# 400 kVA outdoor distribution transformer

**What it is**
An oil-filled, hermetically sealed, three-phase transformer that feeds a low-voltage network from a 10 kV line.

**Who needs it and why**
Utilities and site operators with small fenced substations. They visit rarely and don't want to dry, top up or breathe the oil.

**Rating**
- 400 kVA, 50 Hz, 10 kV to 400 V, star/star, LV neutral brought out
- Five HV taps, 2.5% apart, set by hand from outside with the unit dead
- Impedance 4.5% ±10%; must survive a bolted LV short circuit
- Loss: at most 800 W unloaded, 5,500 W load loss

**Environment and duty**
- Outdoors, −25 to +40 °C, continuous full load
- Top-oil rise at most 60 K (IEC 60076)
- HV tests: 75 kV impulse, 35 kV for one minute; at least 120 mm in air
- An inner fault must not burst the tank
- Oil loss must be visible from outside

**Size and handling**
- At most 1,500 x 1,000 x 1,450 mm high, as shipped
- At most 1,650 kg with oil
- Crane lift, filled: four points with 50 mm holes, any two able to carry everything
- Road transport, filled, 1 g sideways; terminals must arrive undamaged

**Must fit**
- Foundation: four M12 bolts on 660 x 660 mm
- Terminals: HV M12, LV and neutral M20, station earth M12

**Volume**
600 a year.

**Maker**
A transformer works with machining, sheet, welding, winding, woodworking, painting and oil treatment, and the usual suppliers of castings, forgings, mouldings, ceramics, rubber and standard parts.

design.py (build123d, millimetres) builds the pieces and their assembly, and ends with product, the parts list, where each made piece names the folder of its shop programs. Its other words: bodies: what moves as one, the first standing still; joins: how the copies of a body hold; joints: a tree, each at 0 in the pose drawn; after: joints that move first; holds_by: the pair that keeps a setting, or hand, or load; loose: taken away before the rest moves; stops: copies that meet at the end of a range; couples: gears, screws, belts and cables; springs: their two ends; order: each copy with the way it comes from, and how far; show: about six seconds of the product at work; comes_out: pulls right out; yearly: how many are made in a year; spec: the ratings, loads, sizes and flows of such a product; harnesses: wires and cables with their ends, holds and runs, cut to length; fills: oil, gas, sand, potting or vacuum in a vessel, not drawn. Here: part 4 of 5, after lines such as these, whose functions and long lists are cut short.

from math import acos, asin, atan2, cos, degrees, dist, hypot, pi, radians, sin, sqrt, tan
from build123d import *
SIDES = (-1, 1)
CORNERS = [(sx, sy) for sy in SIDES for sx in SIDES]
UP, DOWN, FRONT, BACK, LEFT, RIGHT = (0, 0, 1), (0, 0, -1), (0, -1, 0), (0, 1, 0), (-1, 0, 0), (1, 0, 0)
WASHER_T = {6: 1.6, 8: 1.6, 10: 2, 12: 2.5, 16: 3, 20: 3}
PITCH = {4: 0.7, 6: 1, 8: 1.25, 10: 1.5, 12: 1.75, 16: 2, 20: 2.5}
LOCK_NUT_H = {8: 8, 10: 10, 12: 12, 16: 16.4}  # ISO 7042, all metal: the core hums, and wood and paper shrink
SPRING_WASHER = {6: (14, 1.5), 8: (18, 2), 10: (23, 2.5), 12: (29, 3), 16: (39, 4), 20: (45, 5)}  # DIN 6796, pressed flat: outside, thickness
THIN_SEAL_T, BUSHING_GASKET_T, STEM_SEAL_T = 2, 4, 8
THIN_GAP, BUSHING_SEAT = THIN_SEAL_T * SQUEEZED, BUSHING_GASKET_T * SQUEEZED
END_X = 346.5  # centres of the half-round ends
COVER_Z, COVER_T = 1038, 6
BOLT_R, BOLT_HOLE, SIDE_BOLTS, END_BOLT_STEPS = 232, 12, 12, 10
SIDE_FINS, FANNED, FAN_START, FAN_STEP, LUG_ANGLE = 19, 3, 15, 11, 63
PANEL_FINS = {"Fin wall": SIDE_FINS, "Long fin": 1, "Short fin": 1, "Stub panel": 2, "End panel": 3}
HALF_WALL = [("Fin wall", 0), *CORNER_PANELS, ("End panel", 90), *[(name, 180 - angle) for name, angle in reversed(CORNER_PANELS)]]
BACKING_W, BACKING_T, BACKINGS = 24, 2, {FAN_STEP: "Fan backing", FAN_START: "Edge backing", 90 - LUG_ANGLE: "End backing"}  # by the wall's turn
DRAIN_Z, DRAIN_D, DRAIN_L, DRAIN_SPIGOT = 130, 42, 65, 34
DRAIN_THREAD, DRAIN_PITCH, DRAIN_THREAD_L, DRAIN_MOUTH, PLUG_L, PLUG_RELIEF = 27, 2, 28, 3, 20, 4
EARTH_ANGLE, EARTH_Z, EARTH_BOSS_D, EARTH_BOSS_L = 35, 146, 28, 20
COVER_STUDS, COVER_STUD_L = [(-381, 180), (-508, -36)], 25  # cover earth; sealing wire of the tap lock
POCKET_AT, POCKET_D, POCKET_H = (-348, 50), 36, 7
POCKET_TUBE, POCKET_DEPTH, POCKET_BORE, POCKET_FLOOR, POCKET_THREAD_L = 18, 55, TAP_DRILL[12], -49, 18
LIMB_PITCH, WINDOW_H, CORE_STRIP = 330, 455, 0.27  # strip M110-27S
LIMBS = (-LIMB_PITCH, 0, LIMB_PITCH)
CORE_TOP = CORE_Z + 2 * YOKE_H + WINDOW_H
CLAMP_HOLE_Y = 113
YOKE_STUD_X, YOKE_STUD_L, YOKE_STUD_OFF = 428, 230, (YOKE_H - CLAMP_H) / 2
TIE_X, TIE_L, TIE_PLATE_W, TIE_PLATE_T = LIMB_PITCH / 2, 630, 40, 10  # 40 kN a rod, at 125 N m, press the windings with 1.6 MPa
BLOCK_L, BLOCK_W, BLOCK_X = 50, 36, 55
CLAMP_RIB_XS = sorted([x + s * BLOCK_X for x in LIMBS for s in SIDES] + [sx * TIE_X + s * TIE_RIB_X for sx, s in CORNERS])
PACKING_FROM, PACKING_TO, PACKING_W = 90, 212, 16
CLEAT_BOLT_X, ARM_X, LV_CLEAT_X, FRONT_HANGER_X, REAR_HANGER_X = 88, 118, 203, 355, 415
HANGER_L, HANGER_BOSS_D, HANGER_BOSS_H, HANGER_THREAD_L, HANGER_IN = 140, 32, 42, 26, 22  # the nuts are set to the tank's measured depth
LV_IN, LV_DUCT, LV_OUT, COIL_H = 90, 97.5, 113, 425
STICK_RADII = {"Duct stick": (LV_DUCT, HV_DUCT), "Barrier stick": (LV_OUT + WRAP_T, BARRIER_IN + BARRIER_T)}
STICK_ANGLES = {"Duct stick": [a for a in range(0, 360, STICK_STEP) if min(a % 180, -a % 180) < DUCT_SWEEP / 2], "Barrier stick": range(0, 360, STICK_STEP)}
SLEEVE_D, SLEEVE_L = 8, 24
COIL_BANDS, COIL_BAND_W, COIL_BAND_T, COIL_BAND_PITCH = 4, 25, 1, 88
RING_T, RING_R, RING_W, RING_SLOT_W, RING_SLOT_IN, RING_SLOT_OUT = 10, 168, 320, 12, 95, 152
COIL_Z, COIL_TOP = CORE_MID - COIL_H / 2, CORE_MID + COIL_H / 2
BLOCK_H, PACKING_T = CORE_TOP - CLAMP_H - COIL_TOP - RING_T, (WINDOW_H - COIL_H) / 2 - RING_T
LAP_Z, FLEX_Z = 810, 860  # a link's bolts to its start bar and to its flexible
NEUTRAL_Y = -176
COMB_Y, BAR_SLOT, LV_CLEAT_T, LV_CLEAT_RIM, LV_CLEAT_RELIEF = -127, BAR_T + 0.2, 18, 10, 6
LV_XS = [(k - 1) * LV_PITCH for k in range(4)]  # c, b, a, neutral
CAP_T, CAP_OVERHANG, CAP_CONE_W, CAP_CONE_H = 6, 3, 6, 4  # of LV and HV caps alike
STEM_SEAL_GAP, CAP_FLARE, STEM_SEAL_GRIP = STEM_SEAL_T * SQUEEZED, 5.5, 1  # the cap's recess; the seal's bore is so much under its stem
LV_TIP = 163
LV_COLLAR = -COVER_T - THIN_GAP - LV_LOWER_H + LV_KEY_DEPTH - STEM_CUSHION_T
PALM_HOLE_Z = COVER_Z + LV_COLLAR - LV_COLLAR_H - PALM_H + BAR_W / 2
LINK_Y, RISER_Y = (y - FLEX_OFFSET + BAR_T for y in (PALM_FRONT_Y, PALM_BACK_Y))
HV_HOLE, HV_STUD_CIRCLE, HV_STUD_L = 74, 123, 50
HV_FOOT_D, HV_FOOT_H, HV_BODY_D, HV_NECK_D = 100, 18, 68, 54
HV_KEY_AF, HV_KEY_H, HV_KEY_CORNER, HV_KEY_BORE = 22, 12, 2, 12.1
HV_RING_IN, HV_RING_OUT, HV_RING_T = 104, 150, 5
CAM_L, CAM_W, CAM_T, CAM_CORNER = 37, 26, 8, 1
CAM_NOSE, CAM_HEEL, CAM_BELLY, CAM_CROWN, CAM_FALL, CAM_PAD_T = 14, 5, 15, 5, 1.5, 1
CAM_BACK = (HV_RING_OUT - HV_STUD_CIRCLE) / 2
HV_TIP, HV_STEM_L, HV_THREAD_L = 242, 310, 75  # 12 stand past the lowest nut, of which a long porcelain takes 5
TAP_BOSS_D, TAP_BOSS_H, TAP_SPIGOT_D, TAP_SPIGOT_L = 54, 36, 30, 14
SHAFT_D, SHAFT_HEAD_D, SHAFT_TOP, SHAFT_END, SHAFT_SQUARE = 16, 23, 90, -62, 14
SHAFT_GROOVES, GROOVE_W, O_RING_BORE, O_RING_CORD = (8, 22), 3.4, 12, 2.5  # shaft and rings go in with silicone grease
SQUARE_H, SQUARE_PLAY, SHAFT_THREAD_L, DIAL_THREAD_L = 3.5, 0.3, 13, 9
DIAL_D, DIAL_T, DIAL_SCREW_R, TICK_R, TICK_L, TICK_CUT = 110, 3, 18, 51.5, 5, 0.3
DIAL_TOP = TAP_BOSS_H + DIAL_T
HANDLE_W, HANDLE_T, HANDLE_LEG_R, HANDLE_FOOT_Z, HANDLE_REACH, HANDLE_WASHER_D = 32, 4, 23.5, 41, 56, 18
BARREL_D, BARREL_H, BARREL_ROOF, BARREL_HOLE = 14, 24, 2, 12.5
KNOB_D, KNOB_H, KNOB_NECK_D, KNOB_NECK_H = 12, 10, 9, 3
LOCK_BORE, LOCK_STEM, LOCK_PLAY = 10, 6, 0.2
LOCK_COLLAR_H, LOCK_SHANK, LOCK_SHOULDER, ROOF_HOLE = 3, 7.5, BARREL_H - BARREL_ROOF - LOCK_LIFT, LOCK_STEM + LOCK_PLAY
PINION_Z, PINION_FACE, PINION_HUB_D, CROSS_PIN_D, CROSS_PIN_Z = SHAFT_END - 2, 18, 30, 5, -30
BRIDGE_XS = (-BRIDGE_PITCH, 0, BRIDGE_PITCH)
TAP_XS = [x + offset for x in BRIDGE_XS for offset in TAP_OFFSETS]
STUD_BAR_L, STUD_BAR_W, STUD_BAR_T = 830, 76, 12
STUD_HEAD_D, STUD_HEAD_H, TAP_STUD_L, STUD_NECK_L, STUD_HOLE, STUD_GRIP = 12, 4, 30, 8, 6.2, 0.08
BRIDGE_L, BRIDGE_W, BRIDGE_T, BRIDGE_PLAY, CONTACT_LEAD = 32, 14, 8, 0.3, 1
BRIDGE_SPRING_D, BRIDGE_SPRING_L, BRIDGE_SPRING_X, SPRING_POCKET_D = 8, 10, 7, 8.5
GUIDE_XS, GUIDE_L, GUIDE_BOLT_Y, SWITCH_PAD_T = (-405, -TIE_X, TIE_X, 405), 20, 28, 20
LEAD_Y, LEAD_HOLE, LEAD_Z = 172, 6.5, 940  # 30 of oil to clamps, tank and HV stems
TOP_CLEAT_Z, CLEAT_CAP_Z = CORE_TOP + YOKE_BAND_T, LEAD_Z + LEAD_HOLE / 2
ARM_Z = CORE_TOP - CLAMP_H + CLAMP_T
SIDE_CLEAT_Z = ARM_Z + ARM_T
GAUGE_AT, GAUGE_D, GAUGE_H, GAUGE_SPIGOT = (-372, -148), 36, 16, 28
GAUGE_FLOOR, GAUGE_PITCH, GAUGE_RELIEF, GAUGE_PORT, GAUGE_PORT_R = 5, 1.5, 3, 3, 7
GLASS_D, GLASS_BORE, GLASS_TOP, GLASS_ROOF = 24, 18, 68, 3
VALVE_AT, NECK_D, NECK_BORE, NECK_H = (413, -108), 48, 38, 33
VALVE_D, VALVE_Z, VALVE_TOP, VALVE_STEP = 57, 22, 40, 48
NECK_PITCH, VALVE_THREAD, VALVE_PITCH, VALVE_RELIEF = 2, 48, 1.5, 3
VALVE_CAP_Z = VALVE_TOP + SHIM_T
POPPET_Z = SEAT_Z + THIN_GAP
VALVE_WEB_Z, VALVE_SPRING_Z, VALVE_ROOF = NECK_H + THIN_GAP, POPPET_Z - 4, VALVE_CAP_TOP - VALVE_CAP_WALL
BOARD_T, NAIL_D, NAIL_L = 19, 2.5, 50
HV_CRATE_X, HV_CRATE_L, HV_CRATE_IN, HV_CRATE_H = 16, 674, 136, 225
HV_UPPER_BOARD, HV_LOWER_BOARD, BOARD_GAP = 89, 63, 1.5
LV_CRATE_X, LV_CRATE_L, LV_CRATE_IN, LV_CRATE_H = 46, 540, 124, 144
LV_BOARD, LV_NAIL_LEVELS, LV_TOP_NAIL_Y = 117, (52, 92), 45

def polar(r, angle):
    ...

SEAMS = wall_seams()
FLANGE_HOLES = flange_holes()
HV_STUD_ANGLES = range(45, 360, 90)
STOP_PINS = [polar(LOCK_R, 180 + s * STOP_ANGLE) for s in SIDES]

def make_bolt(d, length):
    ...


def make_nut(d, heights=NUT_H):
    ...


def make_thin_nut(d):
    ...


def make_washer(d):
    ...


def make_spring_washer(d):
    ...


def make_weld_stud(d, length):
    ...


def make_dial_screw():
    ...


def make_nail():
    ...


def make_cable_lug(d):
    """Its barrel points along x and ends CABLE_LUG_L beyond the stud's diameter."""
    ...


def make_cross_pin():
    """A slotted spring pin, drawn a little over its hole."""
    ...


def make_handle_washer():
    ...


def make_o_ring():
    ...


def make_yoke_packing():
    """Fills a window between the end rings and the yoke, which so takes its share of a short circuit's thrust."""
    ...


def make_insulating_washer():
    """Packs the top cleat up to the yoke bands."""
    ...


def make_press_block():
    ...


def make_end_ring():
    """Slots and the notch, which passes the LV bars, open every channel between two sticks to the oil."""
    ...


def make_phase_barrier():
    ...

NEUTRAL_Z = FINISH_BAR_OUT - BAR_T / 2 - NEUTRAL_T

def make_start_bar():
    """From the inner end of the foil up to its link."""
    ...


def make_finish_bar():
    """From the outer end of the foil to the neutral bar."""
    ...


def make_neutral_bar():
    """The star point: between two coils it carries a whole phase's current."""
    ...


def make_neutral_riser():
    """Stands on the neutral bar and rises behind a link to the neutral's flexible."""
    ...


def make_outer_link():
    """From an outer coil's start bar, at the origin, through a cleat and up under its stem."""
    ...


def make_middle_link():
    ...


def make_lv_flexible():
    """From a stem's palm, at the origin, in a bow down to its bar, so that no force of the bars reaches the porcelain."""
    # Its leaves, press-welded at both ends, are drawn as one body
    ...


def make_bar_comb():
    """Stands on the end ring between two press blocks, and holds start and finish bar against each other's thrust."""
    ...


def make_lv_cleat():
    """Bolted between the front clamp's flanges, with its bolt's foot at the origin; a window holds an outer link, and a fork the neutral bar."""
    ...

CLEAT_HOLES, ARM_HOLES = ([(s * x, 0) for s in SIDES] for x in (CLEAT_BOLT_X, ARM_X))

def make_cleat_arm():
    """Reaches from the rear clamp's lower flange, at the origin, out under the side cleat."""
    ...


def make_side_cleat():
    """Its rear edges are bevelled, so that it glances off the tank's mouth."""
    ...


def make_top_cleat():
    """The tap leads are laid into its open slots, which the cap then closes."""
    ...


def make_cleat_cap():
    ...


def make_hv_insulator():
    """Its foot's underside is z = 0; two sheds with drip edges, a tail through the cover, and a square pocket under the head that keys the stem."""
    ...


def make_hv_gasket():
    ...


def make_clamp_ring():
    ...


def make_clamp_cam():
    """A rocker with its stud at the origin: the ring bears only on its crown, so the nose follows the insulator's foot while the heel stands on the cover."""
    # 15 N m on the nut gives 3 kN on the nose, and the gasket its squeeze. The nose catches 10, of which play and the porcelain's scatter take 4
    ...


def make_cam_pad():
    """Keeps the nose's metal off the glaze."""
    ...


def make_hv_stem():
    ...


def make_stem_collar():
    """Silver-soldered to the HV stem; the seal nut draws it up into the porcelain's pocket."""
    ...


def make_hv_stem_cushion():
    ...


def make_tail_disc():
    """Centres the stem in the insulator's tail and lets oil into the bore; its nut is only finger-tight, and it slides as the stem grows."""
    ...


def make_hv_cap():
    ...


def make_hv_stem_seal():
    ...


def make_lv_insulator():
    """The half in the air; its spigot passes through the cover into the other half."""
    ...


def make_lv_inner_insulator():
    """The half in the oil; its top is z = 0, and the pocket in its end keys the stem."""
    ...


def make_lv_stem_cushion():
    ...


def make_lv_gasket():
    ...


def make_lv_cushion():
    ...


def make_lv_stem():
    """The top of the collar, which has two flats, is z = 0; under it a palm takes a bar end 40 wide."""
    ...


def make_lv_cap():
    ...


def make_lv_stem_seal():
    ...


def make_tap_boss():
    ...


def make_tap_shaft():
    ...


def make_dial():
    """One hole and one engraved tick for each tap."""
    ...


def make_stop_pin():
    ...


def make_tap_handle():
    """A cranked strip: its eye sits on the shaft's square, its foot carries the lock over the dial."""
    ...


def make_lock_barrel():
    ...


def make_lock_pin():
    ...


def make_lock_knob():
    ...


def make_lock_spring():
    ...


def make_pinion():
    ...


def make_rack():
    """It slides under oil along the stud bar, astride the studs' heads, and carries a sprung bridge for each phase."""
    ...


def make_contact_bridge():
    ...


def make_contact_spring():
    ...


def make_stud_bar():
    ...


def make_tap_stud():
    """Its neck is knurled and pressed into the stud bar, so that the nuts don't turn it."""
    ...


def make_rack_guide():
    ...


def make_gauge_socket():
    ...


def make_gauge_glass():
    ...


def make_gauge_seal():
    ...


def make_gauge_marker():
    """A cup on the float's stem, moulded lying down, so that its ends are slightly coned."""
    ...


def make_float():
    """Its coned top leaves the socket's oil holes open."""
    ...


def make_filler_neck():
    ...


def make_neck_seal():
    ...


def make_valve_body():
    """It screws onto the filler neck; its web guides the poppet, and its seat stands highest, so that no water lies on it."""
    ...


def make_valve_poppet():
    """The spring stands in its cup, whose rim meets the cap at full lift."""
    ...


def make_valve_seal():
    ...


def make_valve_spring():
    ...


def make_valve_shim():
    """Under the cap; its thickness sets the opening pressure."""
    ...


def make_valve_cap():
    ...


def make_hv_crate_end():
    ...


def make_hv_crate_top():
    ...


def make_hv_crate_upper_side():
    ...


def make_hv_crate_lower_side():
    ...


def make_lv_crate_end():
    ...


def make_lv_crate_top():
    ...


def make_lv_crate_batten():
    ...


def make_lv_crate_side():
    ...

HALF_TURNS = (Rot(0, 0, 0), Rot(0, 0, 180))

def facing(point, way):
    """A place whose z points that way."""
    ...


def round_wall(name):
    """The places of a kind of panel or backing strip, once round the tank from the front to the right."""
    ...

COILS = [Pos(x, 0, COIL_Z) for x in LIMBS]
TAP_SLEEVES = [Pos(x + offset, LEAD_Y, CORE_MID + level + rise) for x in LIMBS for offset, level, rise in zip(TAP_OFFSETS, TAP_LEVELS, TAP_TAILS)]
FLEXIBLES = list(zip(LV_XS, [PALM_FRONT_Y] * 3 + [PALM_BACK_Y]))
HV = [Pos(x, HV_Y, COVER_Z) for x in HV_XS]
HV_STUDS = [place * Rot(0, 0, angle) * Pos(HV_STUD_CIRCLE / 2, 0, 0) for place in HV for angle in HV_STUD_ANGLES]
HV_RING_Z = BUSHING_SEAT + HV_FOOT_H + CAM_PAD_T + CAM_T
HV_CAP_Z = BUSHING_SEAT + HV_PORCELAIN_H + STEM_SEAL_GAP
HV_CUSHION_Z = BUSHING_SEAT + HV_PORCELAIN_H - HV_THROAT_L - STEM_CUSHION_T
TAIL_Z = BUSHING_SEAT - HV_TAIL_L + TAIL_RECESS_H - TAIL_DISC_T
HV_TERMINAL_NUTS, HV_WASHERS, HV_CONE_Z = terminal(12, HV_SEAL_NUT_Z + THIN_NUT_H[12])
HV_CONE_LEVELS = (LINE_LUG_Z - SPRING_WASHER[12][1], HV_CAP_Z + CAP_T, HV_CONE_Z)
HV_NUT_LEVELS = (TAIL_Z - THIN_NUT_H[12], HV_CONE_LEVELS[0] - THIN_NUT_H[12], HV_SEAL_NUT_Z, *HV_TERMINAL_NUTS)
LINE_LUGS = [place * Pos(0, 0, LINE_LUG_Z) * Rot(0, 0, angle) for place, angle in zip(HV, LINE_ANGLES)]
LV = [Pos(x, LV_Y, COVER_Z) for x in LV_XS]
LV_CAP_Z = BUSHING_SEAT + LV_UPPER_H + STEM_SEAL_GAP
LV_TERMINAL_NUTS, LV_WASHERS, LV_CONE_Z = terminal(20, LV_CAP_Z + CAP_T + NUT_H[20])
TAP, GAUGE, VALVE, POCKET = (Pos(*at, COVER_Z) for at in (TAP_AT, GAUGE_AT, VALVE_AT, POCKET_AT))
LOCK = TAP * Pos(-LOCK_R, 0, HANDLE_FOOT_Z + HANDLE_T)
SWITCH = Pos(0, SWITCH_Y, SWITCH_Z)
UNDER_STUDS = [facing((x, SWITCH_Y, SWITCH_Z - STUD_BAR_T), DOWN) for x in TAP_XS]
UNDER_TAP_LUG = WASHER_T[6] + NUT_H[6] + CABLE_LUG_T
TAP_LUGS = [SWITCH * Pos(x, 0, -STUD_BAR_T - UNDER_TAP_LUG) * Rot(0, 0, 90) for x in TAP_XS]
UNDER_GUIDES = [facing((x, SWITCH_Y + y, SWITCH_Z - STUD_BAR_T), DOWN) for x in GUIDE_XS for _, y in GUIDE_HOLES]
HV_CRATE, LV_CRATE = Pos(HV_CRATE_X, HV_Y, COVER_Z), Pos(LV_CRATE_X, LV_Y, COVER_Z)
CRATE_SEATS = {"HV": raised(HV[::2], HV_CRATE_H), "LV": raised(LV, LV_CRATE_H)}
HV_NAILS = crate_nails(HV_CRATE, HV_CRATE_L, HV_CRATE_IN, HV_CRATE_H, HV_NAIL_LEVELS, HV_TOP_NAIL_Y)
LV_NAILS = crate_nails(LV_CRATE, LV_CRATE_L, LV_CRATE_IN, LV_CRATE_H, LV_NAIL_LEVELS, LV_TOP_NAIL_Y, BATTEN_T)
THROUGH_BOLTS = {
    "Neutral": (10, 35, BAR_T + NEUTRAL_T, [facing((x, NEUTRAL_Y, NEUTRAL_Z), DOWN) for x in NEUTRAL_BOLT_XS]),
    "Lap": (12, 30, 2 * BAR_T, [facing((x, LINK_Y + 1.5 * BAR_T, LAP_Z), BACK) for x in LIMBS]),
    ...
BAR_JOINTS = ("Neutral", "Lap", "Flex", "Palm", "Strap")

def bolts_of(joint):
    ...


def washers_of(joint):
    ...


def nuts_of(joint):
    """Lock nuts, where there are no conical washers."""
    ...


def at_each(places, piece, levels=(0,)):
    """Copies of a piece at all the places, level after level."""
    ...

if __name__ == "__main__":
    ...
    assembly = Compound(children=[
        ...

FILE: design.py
        *at_each(COILS, make_end_ring(), [-RING_T, COIL_H]),  # End ring
        *at_each([coil * Pos(sx * BLOCK_X, sy * CLAMP_HOLE_Y, 0) for coil in COILS for sx, sy in CORNERS], make_press_block(), [-RING_T - BLOCK_H, COIL_H + RING_T]),  # Press block
        *at_each([Pos(s * TIE_X, 0, COIL_Z - RING_T) for s in SIDES], make_phase_barrier()),  # Phase barrier
        *at_each([Pos(s * (PACKING_FROM + PACKING_TO) / 2, 0, 0) for s in SIDES], make_yoke_packing(), [COIL_Z - RING_T - PACKING_T, COIL_TOP + RING_T]),  # Yoke packing

        *at_each(COILS, make_start_bar()),  # Start bar
        *at_each(COILS, make_finish_bar()),  # Finish bar
        Pos(0, NEUTRAL_Y, NEUTRAL_Z) * make_neutral_bar(),  # Neutral bar-1
        Pos(LV_XS[3], 0, COIL_Z) * make_neutral_riser(),  # Neutral riser-1
        *at_each([Pos(0, LINK_Y, LAP_Z) * turn * Pos(-LIMB_PITCH, 0, 0) for turn in HALF_TURNS], make_outer_link()),  # Outer link
        Pos(0, LINK_Y, LAP_Z) * make_middle_link(),  # Middle link-1
        *at_each([Pos(x, y, PALM_HOLE_Z) for x, y in FLEXIBLES], make_lv_flexible()),  # LV flexible
        *at_each([Pos(x, COMB_Y, COIL_TOP + RING_T) for x in LIMBS], make_bar_comb()),  # Bar comb
        *at_each([Pos(s * LV_CLEAT_X, -CLAMP_HOLE_Y, ARM_Z) for s in SIDES], make_lv_cleat()),  # LV cleat
        *bolts_of("LV cleat"),  # LV cleat bolt
        *washers_of("LV cleat"),  # LV cleat washer
        *nuts_of("LV cleat"),  # LV cleat nut
        *bolts_of("Neutral"),  # Neutral bolt
        *washers_of("Neutral"),  # Neutral washer
        *nuts_of("Neutral"),  # Neutral nut
        *bolts_of("Lap"),  # Lap bolt
        *washers_of("Lap"),  # Lap washer
        *nuts_of("Lap"),  # Lap nut
        *bolts_of("Flex"),  # Flex bolt
        *washers_of("Flex"),  # Flex washer
        *nuts_of("Flex"),  # Flex nut
        *bolts_of("Palm"),  # Palm bolt
        *washers_of("Palm"),  # Palm washer
        *nuts_of("Palm"),  # Palm nut
        *at_each([Pos(x, CLAMP_HOLE_Y, ARM_Z) for x, _ in ARM_HOLES], make_cleat_arm()),  # Cleat arm
        Pos(0, LEAD_Y, SIDE_CLEAT_Z) * make_side_cleat(),  # Side cleat-1
        *at_each([Pos(x, CLAMP_HOLE_Y, CORE_TOP) for x, _ in CLEAT_HOLES], make_insulating_washer()),  # Insulating washer

        Pos(0, CLAMP_HOLE_Y, TOP_CLEAT_Z) * make_top_cleat(),  # Top cleat-1
        Pos(0, CLAMP_HOLE_Y, CLEAT_CAP_Z) * make_cleat_cap(),  # Cleat cap-1
        *bolts_of("Arm"),  # Arm bolt
        *washers_of("Arm"),  # Arm washer
        *nuts_of("Arm"),  # Arm nut
        *bolts_of("Side cleat"),  # Side cleat bolt
        *washers_of("Side cleat"),  # Side cleat washer
        *nuts_of("Side cleat"),  # Side cleat nut
        *bolts_of("Top cleat"),  # Top cleat bolt
        *washers_of("Top cleat"),  # Top cleat washer
        *nuts_of("Top cleat"),  # Top cleat nut

        *at_each(HV_STUDS, make_weld_stud(10, HV_STUD_L)),  # Bushing stud
        *at_each(HV, make_hv_gasket(), [BUSHING_SEAT / 2]),  # HV gasket
        *at_each(HV, make_hv_insulator(), [BUSHING_SEAT]),  # HV insulator
        *at_each(HV_STUDS, make_clamp_cam(), [HV_RING_Z - CAM_T]),  # Clamp cam
        *at_each([stud * Pos(CAM_BACK - CAM_L + CAM_NOSE / 2, 0, 0) for stud in HV_STUDS], make_cam_pad(), [BUSHING_SEAT + HV_FOOT_H]),  # Cam pad
        *at_each(HV, make_clamp_ring(), [HV_RING_Z]),  # Clamp ring
        *at_each(HV_STUDS, make_spring_washer(10), [HV_RING_Z + HV_RING_T]),  # Bushing washer
        *at_each(HV_STUDS, make_nut(10), [HV_RING_Z + HV_RING_T + SPRING_WASHER[10][1]]),  # Bushing nut
        *at_each(HV, make_hv_stem(), [HV_TIP]),  # HV stem
        *at_each(HV, make_stem_collar(), [HV_CUSHION_Z - HV_KEY_H]),  # Stem collar
        *at_each(HV, make_hv_stem_cushion(), [HV_CUSHION_Z]),  # HV stem cushion
        *at_each(HV, make_tail_disc(), [TAIL_Z]),  # Tail disc
        *at_each(HV, make_hv_stem_seal(), [HV_CAP_Z - STEM_SEAL_GAP / 2]),  # HV stem seal
        *at_each(HV, make_hv_cap(), [HV_CAP_Z]),  # HV cap
        *at_each(HV, make_thin_nut(12), HV_NUT_LEVELS),  # HV nut
        *at_each(HV, make_spring_washer(12), HV_CONE_LEVELS),  # HV conical washer
        *at_each(LINE_LUGS, make_cable_lug(12)),  # Line lug
        *at_each(HV, make_washer(12), HV_WASHERS),  # HV washer

        *at_each(LV, make_lv_gasket(), [BUSHING_SEAT / 2]),  # LV gasket
        *at_each(LV, make_lv_insulator(), [BUSHING_SEAT]),  # LV insulator
        *at_each(LV, make_lv_cushion(), [-COVER_T - THIN_GAP / 2]),  # LV cushion
        *at_each(LV, make_lv_inner_insulator(), [-COVER_T - THIN_GAP]),  # LV inner insulator
        *at_each(LV, make_lv_stem(), [LV_COLLAR]),  # LV stem
        *at_each(LV, make_lv_stem_cushion(), [LV_COLLAR]),  # LV stem cushion
        *at_each(LV, make_lv_stem_seal(), [LV_CAP_Z - STEM_SEAL_GAP / 2]),  # LV stem seal
        *at_each(LV, make_lv_cap(), [LV_CAP_Z]),  # LV cap
        *at_each(LV, make_nut(20), [LV_CAP_Z + CAP_T]),  # LV nut
        *at_each(LV, make_thin_nut(20), LV_TERMINAL_NUTS),  # LV terminal nut
        *at_each(LV, make_washer(20), LV_WASHERS),  # LV washer
        *at_each(LV, make_spring_washer(20), [LV_CONE_Z]),  # LV conical washer

        TAP * make_tap_boss(),  # Tap boss-1
        *at_each([TAP * Pos(x, y, 0) for x, y in STOP_PINS], make_stop_pin()),  # Stop pin
        TAP * Pos(0, 0, TAP_BOSS_H) * make_dial(),  # Dial-1
        *at_each([TAP * Pos(0, s * DIAL_SCREW_R, DIAL_TOP) for s in SIDES], make_dial_screw()),  # Dial screw
        TAP * make_tap_shaft(),  # Tap shaft-1
        *at_each([TAP], make_o_ring(), SHAFT_GROOVES),  # O-ring
        TAP * make_pinion(),  # Pinion-1
        TAP * facing((-PINION_HUB_D / 2, 0, CROSS_PIN_Z), RIGHT) * make_cross_pin(),  # Cross pin-1
        TAP * make_tap_handle(),  # Tap handle-1
        TAP * Pos(0, 0, SHAFT_TOP + HANDLE_T) * make_handle_washer(),  # Handle washer-1
        TAP * Pos(0, 0, SHAFT_TOP + HANDLE_T + WASHER_T[6]) * make_bolt(6, 12),  # Handle bolt-1
        LOCK * make_lock_barrel(),  # Lock barrel-1
        LOCK * make_lock_pin(),  # Lock pin-1
        LOCK * Pos(0, 0, LOCK_COLLAR_H) * make_lock_spring(),  # Lock spring-1
        LOCK * Pos(0, 0, BARREL_H) * make_lock_knob(),  # Lock knob-1

        SWITCH * Pos(0, 0, -STUD_BAR_T) * make_stud_bar(),  # Stud bar-1
        *at_each([SWITCH * Pos(x, 0, 0) for x in TAP_XS], make_tap_stud()),  # Tap stud
        *at_each(UNDER_STUDS, make_washer(6)),  # Tap washer
        *at_each(UNDER_STUDS, make_nut(6), [WASHER_T[6], UNDER_TAP_LUG + SPRING_WASHER[6][1]]),  # Tap nut
        *at_each(UNDER_STUDS, make_spring_washer(6), [UNDER_TAP_LUG]),  # Tap conical washer
        *at_each(TAP_LUGS, make_cable_lug(6)),  # Tap lug
        *at_each([SWITCH * Pos(x, 0, STUD_HEAD_H) for x in BRIDGE_XS], make_contact_bridge()),  # Contact bridge
        *at_each([SWITCH * Pos(x + s * BRIDGE_SPRING_X, 0, STUD_HEAD_H + BRIDGE_T) for x in BRIDGE_XS for s in SIDES], make_contact_spring()),  # Contact spring
        SWITCH * make_rack(),  # Rack-1
        *at_each([SWITCH * Pos(x, 0, 0) for x in GUIDE_XS], make_rack_guide()),  # Rack guide
        *at_each(UNDER_GUIDES, make_spring_washer(8)),  # Guide washer
        *at_each(UNDER_GUIDES, make_bolt(8, 70), [SPRING_WASHER[8][1]]),  # Guide bolt

        GAUGE * make_gauge_socket(),  # Gauge socket-1
        GAUGE * Pos(0, 0, GAUGE_FLOOR + THIN_GAP / 2) * make_gauge_seal(),  # Gauge seal-1
        GAUGE * make_gauge_glass(),  # Gauge glass-1
        GAUGE * make_gauge_marker(),  # Gauge marker-1
        GAUGE * make_float(),  # Float-1
        VALVE * make_filler_neck(),  # Filler neck-1
        VALVE * Pos(0, 0, NECK_H + THIN_GAP / 2) * make_neck_seal(),  # Neck seal-1
        VALVE * make_valve_body(),  # Valve body-1
        VALVE * Pos(0, 0, POPPET_Z - THIN_SEAL_T / 2) * make_valve_seal(),  # Valve seal-1
        VALVE * make_valve_poppet(),  # Valve poppet-1
        VALVE * Pos(0, 0, VALVE_SPRING_Z) * make_valve_spring(),  # Valve spring-1
        VALVE * Pos(0, 0, VALVE_TOP) * make_valve_shim(),  # Valve shim-1
        VALVE * make_valve_cap(),  # Valve cap-1

        *at_each([HV_CRATE * Pos(s * (HV_CRATE_L - BOARD_T) / 2, 0, 0) for s in SIDES], make_hv_crate_end()),  # HV crate end
        HV_CRATE * Pos(0, 0, HV_CRATE_H - BOARD_T) * make_hv_crate_top(),  # HV crate top-1
        *at_each([HV_CRATE * Pos(0, s * (HV_CRATE_IN + BOARD_T) / 2, HV_CRATE_H - HV_UPPER_BOARD) for s in SIDES], make_hv_crate_upper_side()),  # HV crate upper side
        *at_each([HV_CRATE * Pos(0, s * (HV_CRATE_IN + BOARD_T) / 2, HV_CRATE_H - HV_UPPER_BOARD - HV_LOWER_BOARD - BOARD_GAP) for s in SIDES], make_hv_crate_lower_side()),  # HV crate lower side
        *at_each(HV_NAILS, make_nail()),  # HV crate nail
        *at_each(CRATE_SEATS["HV"], make_washer(12)),  # HV crate washer
        *at_each(CRATE_SEATS["HV"], make_thin_nut(12), [WASHER_T[12]]),  # HV transit nut
        *at_each([LV_CRATE * Pos(s * (LV_CRATE_L - BOARD_T) / 2, 0, 0) for s in SIDES], make_lv_crate_end()),  # LV crate end
        LV_CRATE * Pos(0, 0, LV_CRATE_H - BOARD_T) * make_lv_crate_top(),  # LV crate top-1
        LV_CRATE * Pos(0, LV_TOP_NAIL_Y, LV_CRATE_H) * make_lv_crate_batten(),  # LV crate batten-1
        *at_each([LV_CRATE * Pos(0, s * (LV_CRATE_IN + BOARD_T) / 2, LV_CRATE_H - LV_BOARD) for s in SIDES], make_lv_crate_side()),  # LV crate side
        *at_each(LV_NAILS, make_nail()),  # LV crate nail
        *at_each(CRATE_SEATS["LV"], make_washer(20)),  # LV crate washer
        *at_each(CRATE_SEATS["LV"], make_thin_nut(20), [WASHER_T[20]]),  # LV transit nut
    ])


# ---------------------------------------------------------------- bill of materials

STEEL, FRAME_STEEL, TURNING_BRASS, STAINLESS, COPPER = "mild steel S235", "structural steel S355", "brass C360", "stainless steel 303", "copper ETP"
CORE_STEEL, RUBBER, LAMINATE = "grain-oriented electrical steel", "rubber NBR", "phenolic laminate"
TANK_PAINT, COVER_PAINT, PRIMER = "#4b5561 paint", "#bcc2ce paint", "#7d3a2c paint"
PAPER, GLASS_TAPE, BROWN, BLACK, ZINC, CHROMATE = "#b98d57 plastic", "#e6dcb4 plastic", "#6b3d22 plastic", "black rubber", "zinc steel", "yellow zinc steel"

MADE = {  # count, material, finish
    "Floor plate": (1, FRAME_STEEL, TANK_PAINT),
    "Runner": (4, STEEL, TANK_PAINT),
    "Right skid foot": (2, STEEL, TANK_PAINT),
    "Left skid foot": (2, STEEL, TANK_PAINT),
    "Locating pin": (2, STEEL, TANK_PAINT),
    "Lower band": (1, FRAME_STEEL, TANK_PAINT),
    "Band rib": (2, FRAME_STEEL, TANK_PAINT),
    "Gusset": (4, FRAME_STEEL, TANK_PAINT),
    **{name: (len(round_wall(name)), STEEL, TANK_PAINT) for name in (*PANEL_FINS, *BACKINGS.values())},
    "Upper band": (1, FRAME_STEEL, TANK_PAINT),
    "Flange": (1, FRAME_STEEL, TANK_PAINT),
    "Gasket stop": (2, STEEL, TANK_PAINT),
    "Fin rod": (4, STEEL, TANK_PAINT),
    "Right fin stay": (2, FRAME_STEEL, TANK_PAINT),
    "Left fin stay": (2, FRAME_STEEL, TANK_PAINT),
    "Lifting lug": (4, FRAME_STEEL, TANK_PAINT),
    "Lifting tie": (4, "structural steel S690", TANK_PAINT),  # S355 would leave a margin of only 1.17 in a lift by two lugs
    "Lug pin": (4, STEEL, TANK_PAINT),
    "Drain socket": (1, STEEL, TANK_PAINT),
    "Drain seal": (1, RUBBER, BLACK),
    "Drain plug": (1, STEEL, TANK_PAINT),
    "Earth boss": (1, STEEL, TANK_PAINT),
    "Earth tab": (1, STEEL, TANK_PAINT),
    "Plate holder": (1, STEEL, TANK_PAINT),
    "Rating plate": (1, "aluminium 5052-H32", "white paint"),
    "Cover gasket": (1, RUBBER, BLACK),
    "Cover": (1, STEEL, COVER_PAINT),
    "LV plate": (1, "stainless steel 304", COVER_PAINT),
    "Cover rib": (1, STEEL, COVER_PAINT),
    "Bonding strap": (1, COPPER, "tin"),
    "Cover eye": (2, STEEL, COVER_PAINT),
    "Thermometer pocket": (1, STEEL, COVER_PAINT),
    "Hanger boss": (4, STEEL, COVER_PAINT),
    "Switch pad": (4, STEEL, COVER_PAINT),
    "Core foot": (2, STEEL, PRIMER),
    "Foot pad": (2, "pressboard", PAPER),
    "Yoke block": (4, "beech", "beech"),
    "Bottom yoke": (1, CORE_STEEL, "steel"),
    "Outer limb": (2, CORE_STEEL, "steel"),
    "Middle limb": (1, CORE_STEEL, "steel"),
    "Top yoke": (1, CORE_STEEL, "steel"),
    "Clamp liner": (4, "pressboard", PAPER),
    "Yoke clamp": (4, FRAME_STEEL, PRIMER),
    "Clamp rib": (4 * len(CLAMP_RIB_XS), FRAME_STEEL, PRIMER),
    "Tie plate": (8, FRAME_STEEL, PRIMER),
    "Clamp spacer": (4, "beech", "beech"),
    "End stay": (2, FRAME_STEEL, PRIMER),
    "Yoke band": (4, "insulation winding", GLASS_TAPE),  # resin-glass tape
    "Insulating washer": (2, "pressboard", PAPER),
    "Limb wedge": (9, "beech", "beech"),
    "Core strap": (1, COPPER, "copper"),
    "Core tube": (3, "insulation winding", PAPER),  # wound pressboard, as the barrier tube
    "LV winding": (3, "copper winding", "copper"),
    "Edge strip": (6, "insulation winding", PAPER),
    "LV wrap": (3, "insulation winding", PAPER),
    "Barrier tube": (3, "insulation winding", PAPER),
    "HV winding": (3, "copper winding", "copper"),
    "HV collar": (6, "laminated pressboard", PAPER),
    "Coil band": (3 * COIL_BANDS, "insulation winding", GLASS_TAPE),  # resin-glass tape
    **{name: (3 * len(radii) * len(STICK_ANGLES[name]), "pressboard", PAPER) for name, radii in STICK_RADII.items()},
    "End ring": (6, "laminated pressboard", PAPER),
    "Press block": (24, "beech", "beech"),
    "Phase barrier": (2, "pressboard", PAPER),
    "Yoke packing": (4, "pressboard", PAPER),
    "Start bar": (3, COPPER, "copper"),
    "Finish bar": (3, COPPER, "copper"),
    "Neutral bar": (1, COPPER, "copper"),
    "Neutral riser": (1, COPPER, "copper"),
    "Outer link": (2, COPPER, "copper"),
    "Middle link": (1, COPPER, "copper"),
    "LV flexible": (4, "laminated busbar copper", "copper"),
    "Bar comb": (3, "laminated pressboard", PAPER),
    "LV cleat": (2, "laminated pressboard", PAPER),
    "Cleat arm": (2, "laminated pressboard", PAPER),
    "Side cleat": (1, "beech", "beech"),
    "Top cleat": (1, "beech", "beech"),
    "Cleat cap": (1, "beech", "beech"),
    "HV gasket": (3, RUBBER, BLACK),
    "HV insulator": (3, "porcelain", "white porcelain"),
    "Clamp cam": (12, "aluminium 6061-T6", "aluminium"),
    "Cam pad": (12, "aramid paper", GLASS_TAPE),
    "Clamp ring": (3, STEEL, ZINC),
    "HV stem": (3, TURNING_BRASS, "brass"),
    "Stem collar": (3, TURNING_BRASS, "brass"),
    "HV stem cushion": (3, "pressboard", PAPER),
    "Tail disc": (3, LAMINATE, BROWN),
    "HV stem seal": (3, RUBBER, BLACK),
    "HV cap": (3, TURNING_BRASS, "brass"),
    "LV gasket": (4, RUBBER, BLACK),
    "LV insulator": (4, "porcelain", "#3d2019 porcelain"),
    "LV cushion": (4, RUBBER, BLACK),
    "LV inner insulator": (4, "porcelain", "#3d2019 porcelain"),
    "LV stem": (4, "brass CW617N", "brass"),
    "LV stem cushion": (4, "pressboard", PAPER),
    "LV stem seal": (4, RUBBER, BLACK),
    "LV cap": (4, TURNING_BRASS, "brass"),
    "Tap boss": (1, STEEL, COVER_PAINT),
    "Stop pin": (2, FRAME_STEEL, COVER_PAINT),
    "Dial": (1, STEEL, ZINC),
    "Tap shaft": (1, TURNING_BRASS, "brass"),
    "Pinion": (1, LAMINATE, BROWN),
    "Tap handle": (1, STEEL, ZINC),
    "Lock barrel": (1, STEEL, ZINC),
    "Lock pin": (1, TURNING_BRASS, "brass"),
    "Lock spring": (1, "stainless steel 304", "stainless steel"),  # hard-drawn wire 1.4310, as the valve spring
    "Lock knob": (1, STAINLESS, "stainless steel"),
    "Stud bar": (1, LAMINATE, BROWN),
    "Tap stud": (len(TAP_XS), COPPER, "silver"),
    "Contact bridge": (3, COPPER, "silver"),
    "Contact spring": (6, "spring steel", "steel"),
    "Rack": (1, LAMINATE, BROWN),
    "Rack guide": (4, LAMINATE, BROWN),
    "Gauge socket": (1, STEEL, COVER_PAINT),
    "Gauge seal": (1, RUBBER, BLACK),
    "Gauge glass": (1, "PSU", "clear"),
    "Gauge marker": (1, "PA6", "#f2552c plastic"),
    "Float": (1, "foam", BLACK),  # hard closed-cell nitrile
    "Filler neck": (1, STEEL, COVER_PAINT),
    "Neck seal": (1, RUBBER, BLACK),
    "Valve body": (1, "aluminium 6061-T6", "#7f8894 paint"),
    "Valve seal": (1, RUBBER, BLACK),
    "Valve poppet": (1, TURNING_BRASS, "brass"),
    "Valve spring": (1, "stainless steel 304", "stainless steel"),
    "Valve shim": (1, "brass C260", "brass"),
    "Valve cap": (1, "PA6", "#e3242b plastic"),
    "HV crate end": (2, "pine", "pine"),
    "HV crate top": (1, "pine", "pine"),
    "HV crate upper side": (2, "pine", "pine"),
    "HV crate lower side": (2, "pine", "pine"),
    "LV crate end": (2, "pine", "pine"),
    "LV crate top": (1, "pine", "pine"),
    "LV crate batten": (1, "pine", "pine"),
    "LV crate side": (2, "pine", "pine"),
}

BOUGHT = {  # count, what is ordered, finish
    "Earth washer": (2, "ISO7089 M12", CHROMATE),
    "Earth bolt": (1, "ISO4017 M12x20", CHROMATE),
    "Rivet": (4, "RIVET 3x3", "aluminium"),
    "Cover washer": (2 * len(FLANGE_HOLES), "ISO7089 M10", CHROMATE),
    "Cover bolt": (len(FLANGE_HOLES), "ISO4017 M10x40", CHROMATE),
    "Cover nut": (len(FLANGE_HOLES), "ISO4032 M10", CHROMATE),
    "Tamper seal": (1, "aluminium seal 10 on sealing wire 0.8", "aluminium"),
    "Cover stud": (2, "weld stud ISO 13918 M8x25 A2", "stainless steel"),
    "Cover stud nut": (2, "ISO4032 M8", ZINC),
    "Pocket washer": (1, "ISO7089 M12", CHROMATE),
    "Pocket bolt": (1, "ISO4017 M12x16", CHROMATE),
    "Yoke stud": (4, f"ROD M16x{YOKE_STUD_L}", ZINC),
    "Yoke washer": (8, "ISO7089 M16", ZINC),
    "Yoke nut": (8, "all-metal lock nut ISO 7042 M16", ZINC),
    "Foot washer": (4, "conical washer DIN 6796 M12", ZINC),
    "Foot bolt": (4, "ISO4017 M12x25", ZINC),
    "Tie rod": (4, f"ROD M16x{TIE_L} 8.8", ZINC),
    "Tie washer": (8, "conical washer DIN 6796 M16", ZINC),
    "Tie nut": (8, "all-metal lock nut ISO 7042 M16", ZINC),
    "Hanger rod": (4, f"ROD M16x{HANGER_L} 8.8", ZINC),
    "Hanger washer": (8, "conical washer DIN 6796 M16", ZINC),
    "Hanger nut": (8, "ISO4032 M16", ZINC),
    "Tap sleeve": (len(TAP_SLEEVES), "tinned parallel crimp connector 25 mm2", "tin"),
    "Bushing stud": (12, f"weld stud ISO 13918 M10x{HV_STUD_L} A2", "stainless steel"),
    "Bushing washer": (12, "conical washer DIN 6796 M10", ZINC),
    "Bushing nut": (12, "ISO4032 M10", ZINC),
    "HV nut": (3 * len(HV_NUT_LEVELS), "ISO4035 M12", "brass"),
    "HV conical washer": (3 * len(HV_CONE_LEVELS), "conical washer DIN 6796 M12", ZINC),
    "Line lug": (3, "tinned tube cable lug 10 mm2 M12", "tin"),
    "HV washer": (6, "ISO7089 M12", "brass"),
    "LV nut": (4, "ISO4032 M20", "brass"),
    "LV terminal nut": (8, "ISO4035 M20", "brass"),
    "LV conical washer": (4, "conical washer DIN 6796 M20", ZINC),
    "LV washer": (8, "ISO7089 M20", "brass"),
    "Dial screw": (2, "ISO7045 M4x8", ZINC),
    "O-ring": (2, f"ORING {O_RING_BORE}x{O_RING_CORD}", BLACK),
    "Cross pin": (1, f"slotted spring pin ISO 8752 {CROSS_PIN_D}x{PINION_HUB_D}", "steel"),
    "Handle washer": (1, "large washer ISO 7093 M6", ZINC),
    "Handle bolt": (1, "ISO4017 M6x12", ZINC),
    "Tap washer": (len(TAP_XS), "ISO7089 M6", "brass"),
    "Tap nut": (2 * len(TAP_XS), "ISO4032 M6", "brass"),
    "Tap lug": (len(TAP_XS), "tinned tube cable lug 10 mm2 M6", "tin"),
    "Tap conical washer": (len(TAP_XS), "conical washer DIN 6796 M6", ZINC),
    "Guide washer": (8, "conical washer DIN 6796 M8", ZINC),
    "Guide bolt": (8, "ISO4017 M8x70", ZINC),
    "HV crate nail": (len(HV_NAILS), "wire nail 2.5x50", "blackened steel"),
    "LV crate nail": (len(LV_NAILS), "wire nail 2.5x50", "blackened steel"),
    "HV crate washer": (len(CRATE_SEATS["HV"]), "ISO7089 M12", ZINC),
    "HV transit nut": (len(CRATE_SEATS["HV"]), "ISO4035 M12", ZINC),
    "LV crate washer": (len(CRATE_SEATS["LV"]), "ISO7089 M20", ZINC),
    "LV transit nut": (len(CRATE_SEATS["LV"]), "ISO4035 M20", ZINC),
    **{f"{joint} {part}": (each * len(faces), order, ZINC) for joint, (d, length, _, faces) in THROUGH_BOLTS.items()
       for part, each, order in (("bolt", 1, f"ISO4017 M{d}x{length}"), ("nut", 1, f"ISO4032 M{d}" if joint in BAR_JOINTS else f"all-metal lock nut ISO 7042 M{d}"),
                                 ("washer", 2, f"conical washer DIN 6796 M{d}" if joint in BAR_JOINTS else f"ISO7089 M{d}"))},
}


def thread(male, d, start, end, pitch=None, at=(0, 0)):
    return {"male": male, "d": d, "pitch": pitch or PITCH[d], "from": [*at, start], "to": [*at, end]}


LOCK_NUTS = {"Yoke nut": 16, "Tie nut": 16} | {f"{joint} nut": d for joint, (d, *_) in THROUGH_BOLTS.items() if joint not in BAR_JOINTS}
THREADS = {
    **{name: [thread(False, d, 0, LOCK_NUT_H[d])] for name, d in LOCK_NUTS.items()},
    "Drain socket": [thread(False, DRAIN_THREAD, DRAIN_L - DRAIN_MOUTH, DRAIN_L - DRAIN_THREAD_L, DRAIN_PITCH)],
    "Drain plug": [thread(True, DRAIN_THREAD, -PLUG_RELIEF, -PLUG_L, DRAIN_PITCH)],
    "Earth boss": [thread(False, 12, EARTH_BOSS_L, 0)],
    "Hanger boss": [thread(False, 16, HANGER_BOSS_H, HANGER_BOSS_H - HANGER_THREAD_L)],
    "Thermometer pocket": [thread(False, 12, POCKET_H, POCKET_H - POCKET_THREAD_L)],
    "Cover stud": [thread(True, 8, 3, COVER_STUD_L)],
    "Bushing stud": [thread(True, 10, 5, HV_STUD_L)],
    "HV stem": [thread(True, 12, 0, -HV_THREAD_L), thread(True, 12, HV_THREAD_L - HV_STEM_L, -HV_STEM_L)],
    "LV stem": [thread(True, 20, LV_CAP_Z + 2 - LV_COLLAR, LV_TIP - LV_COLLAR)],
    "Tap stud": [thread(True, 6, -STUD_NECK_L - 2, -TAP_STUD_L)],
    "Tap shaft": [thread(False, 6, SHAFT_TOP + SQUARE_H, SHAFT_TOP + SQUARE_H - SHAFT_THREAD_L)],
    "Lock pin": [thread(True, LOCK_STEM, BARREL_H, BARREL_H + KNOB_H)],
    "Lock knob": [thread(False, LOCK_STEM, 0, KNOB_H)],
    "Gauge socket": [thread(False, GLASS_D, GAUGE_H, GAUGE_FLOOR + GAUGE_RELIEF, GAUGE_PITCH)],
    "Gauge glass": [thread(True, GLASS_D, GAUGE_H, GAUGE_FLOOR + THIN_GAP, GAUGE_PITCH)],
    "Filler neck": [thread(True, NECK_D, NECK_H, VALVE_Z - 3, NECK_PITCH)],
    "Valve body": [thread(False, NECK_D, VALVE_Z, VALVE_WEB_Z - VALVE_RELIEF, NECK_PITCH), thread(True, VALVE_THREAD, VALVE_TOP + VALVE_RELIEF, VALVE_STEP, VALVE_PITCH)],
    "Valve cap": [thread(False, VALVE_THREAD, VALVE_CAP_Z, VALVE_STEP, VALVE_PITCH)],
}
BOUGHT_IN = {"Line lug": COPPER, "Tap lug": COPPER, "Tap sleeve": COPPER, "Cross pin": "spring steel", **{name: "spring steel" for name, (_, order, _) in BOUGHT.items() if order.startswith("conical")},
             "Tamper seal": "aluminium 1050-H14", "Cover stud": "stainless steel 304", "Bushing stud": "stainless steel 304", "O-ring": RUBBER,
             **{name: STEEL for name in ("Handle washer", "HV crate nail", "LV crate nail", *LOCK_NUTS)}}

pieces = {name: {"folder": name.lower().replace(" ", "_"), "material": material, "finish": finish} for name, (_, material, finish) in MADE.items()}
pieces |= {name: {"bought": order, "finish": finish} for name, (_, order, finish) in BOUGHT.items()}
for name, threads in THREADS.items():
    pieces[name]["threads"] = threads
for name, material in BOUGHT_IN.items():
    pieces[name]["material"] = material


def every(*names):
    return [f"{name}-{k + 1}" for name in names for k in range((MADE | BOUGHT)[name][0])]


def share(name, part, parts=2):
    """One of several equal shares of a piece's copies, counted from 0."""
    copies = every(name)
    return copies[part * len(copies) // parts:(part + 1) * len(copies) // parts]


# ---------------------------------------------------------------- joins

def joined(copies, others, how):
    return [[copy, other, how] for copy in copies for other in others]


def paired(copies, others, how):
    return [[copy, other, how] for copy, other in zip(copies, others, strict=True)]


def in_turn(names):
    """The copies of these pieces in their order round the tank, from the names of one half."""
    stock = {name: iter(every(name)) for name in names}
    return [next(stock[name]) for name in names * 2]


def side_panels(side):
    """The front (0) or rear (1) wall, with the long fins beyond each of its edges."""
    return [PANELS[side * len(HALF_WALL) + k] for k in range(-FANNED, FANNED + 1)]


def sticks(phase, layer):
    """From the core outward: in the LV winding, inside and outside the barrier, in the HV winding."""
    return share("Barrier stick" if layer in (1, 2) else "Duct stick", 2 * phase + layer // 2, 6)


def coil_joins(k):
    """What is wound on or in is bonded by the resin of paper and tape, cured in the oven; wedges, rings and blocks by a pressboard glue."""
    tube, lv, wrap, barrier, hv, start, finish = (f"{name}-{k + 1}" for name in ("Core tube", "LV winding", "LV wrap", "Barrier tube", "HV winding", "Start bar", "Finish bar"))
    rings, strips = every("End ring")[k::3], every("Edge strip")[k::3]
    return [*joined([start, finish], [lv], "weld"),
            *joined([tube, wrap, *strips, *sticks(k, 0)], [lv], "glue"),
            *joined(strips + sticks(k, 1), [wrap], "glue"),
            *paired(rings, strips, "glue"),
            *joined(share("Limb wedge", k, 3), [tube], "glue"),
            *joined(sticks(k, 1) + sticks(k, 2), [barrier], "glue"),
            *joined(sticks(k, 2) + sticks(k, 3) + every("HV collar", "Coil band")[k::3], [hv], "glue"),
            *joined(share("Press block", k, 6), rings[:1], "glue"),
            *joined([*share("Press block", k + 3, 6), f"Bar comb-{k + 1}"], rings[1:], "glue"),
            *joined(share("Tap sleeve", k, 3), [hv], "crimp")]


PANELS, STRIPS = in_turn([name for name, _ in HALF_WALL]), in_turn([BACKINGS[turn] for _, turn in SEAMS])
ON_COVER = ("LV plate", "Cover eye", "Cover stud", "Bushing stud", "Thermometer pocket", "Tap boss", "Stop pin", "Gauge socket", "Filler neck")
BELOW_COVER = ("Cover rib", "Hanger boss", "Switch pad")

joins = [
    # The tank and the cover are arc welded, oil-tight; the fin rods have one short bead at each tip
    *joined(every("Runner", "Locating pin", "Lower band", "Lifting tie", "Earth tab"), ["Floor plate-1"], "weld"),
    *[join for k in range(2) for join in joined([f"Right skid foot-{k + 1}", f"Left skid foot-{k + 1}"], share("Runner", k), "weld")],
    *joined(every("Band rib", "Gusset", "Lifting tie", "Right fin stay", "Left fin stay", "Drain socket", "Earth boss"), ["Lower band-1"], "weld"),
    *[join for side in range(2) for join in joined(share("Gusset", side), [f"Band rib-{side + 1}"], "weld")],
    *paired(every("Gusset"), ["Runner-3", "Runner-1"] * 2, "weld"),
    *joined(["Lower band-1", "Upper band-1"], PANELS, "weld"),
    *paired(PANELS, PANELS[1:] + PANELS[:1], "weld"), *paired(STRIPS * 2, PANELS + PANELS[1:] + PANELS[:1], "weld"),
    *joined(every("Upper band", "Gasket stop", "Lifting lug", "Lifting tie"), ["Flange-1"], "weld"),
    *joined(every("Lifting lug", "Lifting tie"), ["Upper band-1"], "weld"),
    *paired(every("Lug pin"), every("Lifting lug"), "weld"),
    *[join for side in range(2) for join in joined(every("Fin rod")[side::2], side_panels(side), "weld")],
    *paired(every("Right fin stay", "Left fin stay"), share("Fin rod", 0) * 2, "weld"),
    ["Plate holder-1", "Fin wall-1", "weld"],

    *joined(every(*ON_COVER, *BELOW_COVER), ["Cover-1"], "weld"),
    *[join for k in range(3) for join in coil_joins(k)],
    *[join for k in range(2) for join in joined(share("Yoke block", k), [f"Foot pad-{k + 1}"], "glue")],
    *paired(every("Clamp liner"), every("Yoke clamp"), "glue"),
    *[join for k in range(4) for join in joined(share("Clamp rib", k, 4) + share("Tie plate", k, 4), [f"Yoke clamp-{k + 1}"], "weld")],
    *[join for k in range(2) for join in joined(share("Clamp spacer", k), share("Clamp liner", k), "glue")],
    *joined(share("Yoke packing", 0), ["Bottom yoke-1"], "glue"), *joined(share("Yoke packing", 1), ["End ring-5"], "glue"),
    *paired(every("Cam pad"), every("Clamp cam"), "glue"),
    *[join for k, name in enumerate(("Bottom yoke", "Top yoke")) for join in joined(share("Yoke band", k), every(name) + share("Yoke clamp", k), "glue")],
    *paired(every("Stem collar"), every("HV stem"), "solder"),
    *joined(every("Phase barrier"), ["End ring-2", "End ring-5"], "glue"),
    *joined(["Cross pin-1"], ["Tap shaft-1", "Pinion-1"], "press"),
    *joined(every("Tap stud"), ["Stud bar-1"], "press"),
    ["Lock barrel-1", "Tap handle-1", "weld"],
    *joined(every("Dial screw"), ["Tap boss-1"], "glue"), ["Handle bolt-1", "Tap shaft-1", "glue"], ["Lock knob-1", "Lock pin-1", "glue"],  # thread locker
    *paired(share("HV nut", 0, 5) + share("HV nut", 2, 5) + every("LV nut"), every("HV stem", "HV stem", "LV stem"), "glue"),  # likewise: the line lugs' back nuts, and the seal nuts
    ["Valve cap-1", "Valve body-1", "glue"],  # locked once the pressure is set, so that the valve comes off whole
    *joined(["Tamper seal-1"], [f"Cover bolt-{SIDE_BOLTS // 2 + k}" for k in range(2)], "tie"),
    ["Float-1", "Gauge marker-1", "snap"],
    ["Valve seal-1", "Valve poppet-1", "glue"],
]


# ---------------------------------------------------------------- order of assembly

def put(copies, way=UP, travel=60):
    return {"put": [copies] if isinstance(copies, str) else copies, "from": way, "travel": travel}


def tucked(copies, way, lift, out):
    """Brought sideways into a clamp's hollow, then onto its rod or into its hole."""
    return {"put": copies, "path": [[lift * v for v in way], [80 * v for v in out]]}


def in_clamps(copies, way, lift):
    """The same for four copies, two in a front and two in a rear clamp."""
    return [tucked(copies[:2], way, lift, FRONT), tucked(copies[2:], way, lift, BACK)]


def bolting(joint, way, then=()):
    """Washers and bolts from that side; washers and nuts from the other, by the further moves given."""
    path = [[-20 * v for v in way], *then]
    return [put(share(f"{joint} washer", 0), way, 10), put(every(f"{joint} bolt"), way, THROUGH_BOLTS[joint][1] + 5),
            {"put": share(f"{joint} washer", 1), "path": path}, {"put": every(f"{joint} nut"), "path": path}]


def yoke_bolting(level):
    return [put(share("Yoke stud", level), FRONT, 260),
            *[put(share(name, 2 * level + side, 4), way) for name in ("Yoke washer", "Yoke nut") for side, way in enumerate((FRONT, BACK))]]


def under_flange(copies):
    """In over the fins, square to the wall, then up onto the bolts."""
    ways = {}
    for copy, (x, y) in zip(copies, FLANGE_HOLES):
        ways.setdefault((round(x - max(-END_X, min(END_X, x))), round(y)), []).append(copy)
    return [{"put": row, "path": [[0, 0, -22], [*way, 0]]} for way, row in ways.items()]


def group(name, first, *steps):
    return {"group": name, "steps": [{"put": [first]}, *steps]}


def wound(*copies):
    return {"put": list(copies), "in_place": "wound"}


def coil_group(k):
    # The sticks inside the windings are laid in between two layers as these are wound; here they are pushed in afterwards
    n = k + 1
    return group(f"coil {n}", f"Core tube-{n}",
                 put(f"Start bar-{n}", FRONT), wound(f"LV winding-{n}"), wound(*every("Edge strip")[k::3]),
                 put(f"Finish bar-{n}", FRONT), wound(f"LV wrap-{n}"), put(sticks(k, 0) + sticks(k, 1), DOWN, COIL_H + 10),
                 wound(f"Barrier tube-{n}"), put(sticks(k, 2), DOWN, COIL_H + 10),
                 put(f"HV collar-{n + 3}", DOWN, COIL_H + 10), put(f"HV collar-{n}", DOWN), wound(f"HV winding-{n}"),
                 put(sticks(k, 3), DOWN, COIL_H + 10), wound(*every("Coil band")[k::3]),
                 put(f"End ring-{n}", DOWN), put(share("Press block", k, 6), DOWN),
                 {"put": [f"End ring-{n + 3}"], "path": [[0, -110, 0], [0, 0, 160]]}, put(f"Bar comb-{n}", LEFT), put(share("Press block", k + 3, 6)),
                 put(share("Tap sleeve", k, 3), UP, SLEEVE_L))


def insulator_group(n):
    return group(f"insulator {n}", f"HV insulator-{n}", put(f"Clamp ring-{n}", DOWN, 110),
                 *[put(copy, (*polar(1, angle), 0)) for name in ("Cam pad", "Clamp cam") for copy, angle in zip(share(name, n - 1, 3), HV_STUD_ANGLES)])


def crate_group(row, sides, over, levels):
    nails, side = every(f"{row} crate nail"), 2 * len(levels)
    front, back, top, middle = nails[:side], nails[side:2 * side], nails[2 * side:2 * side + 4], nails[2 * side + 4:]
    return group(f"{row} crate", f"{row} crate top-1", put(every(f"{row} crate end"), DOWN), *[put(board) for board in over], put(top),
                 put([f"{board}-1" for board in sides], FRONT), put(front + middle[:1], FRONT),
                 put([f"{board}-2" for board in sides], BACK), put(back + middle[1:], BACK))


ROUND_BAR = [[0, 0, 20], [45, 0, 0], [0, -190, 0]]
UNDER_LV_CLEAT = [[0, -16, -12], [0, 0, -40], [0, -80, 0]]
OVER_START_BAR = [[0, 0, 45], [0, -120, 0]]
OVER_SIDE_CLEAT = [[0, 0, -82], [0, 33, 0], [0, 0, 32], [0, 100, 0]]

order = [
    group("rim", "Flange-1", put("Upper band-1", DOWN), put(every("Gasket stop")), put(every("Lifting lug"), DOWN), put(every("Lug pin"))),
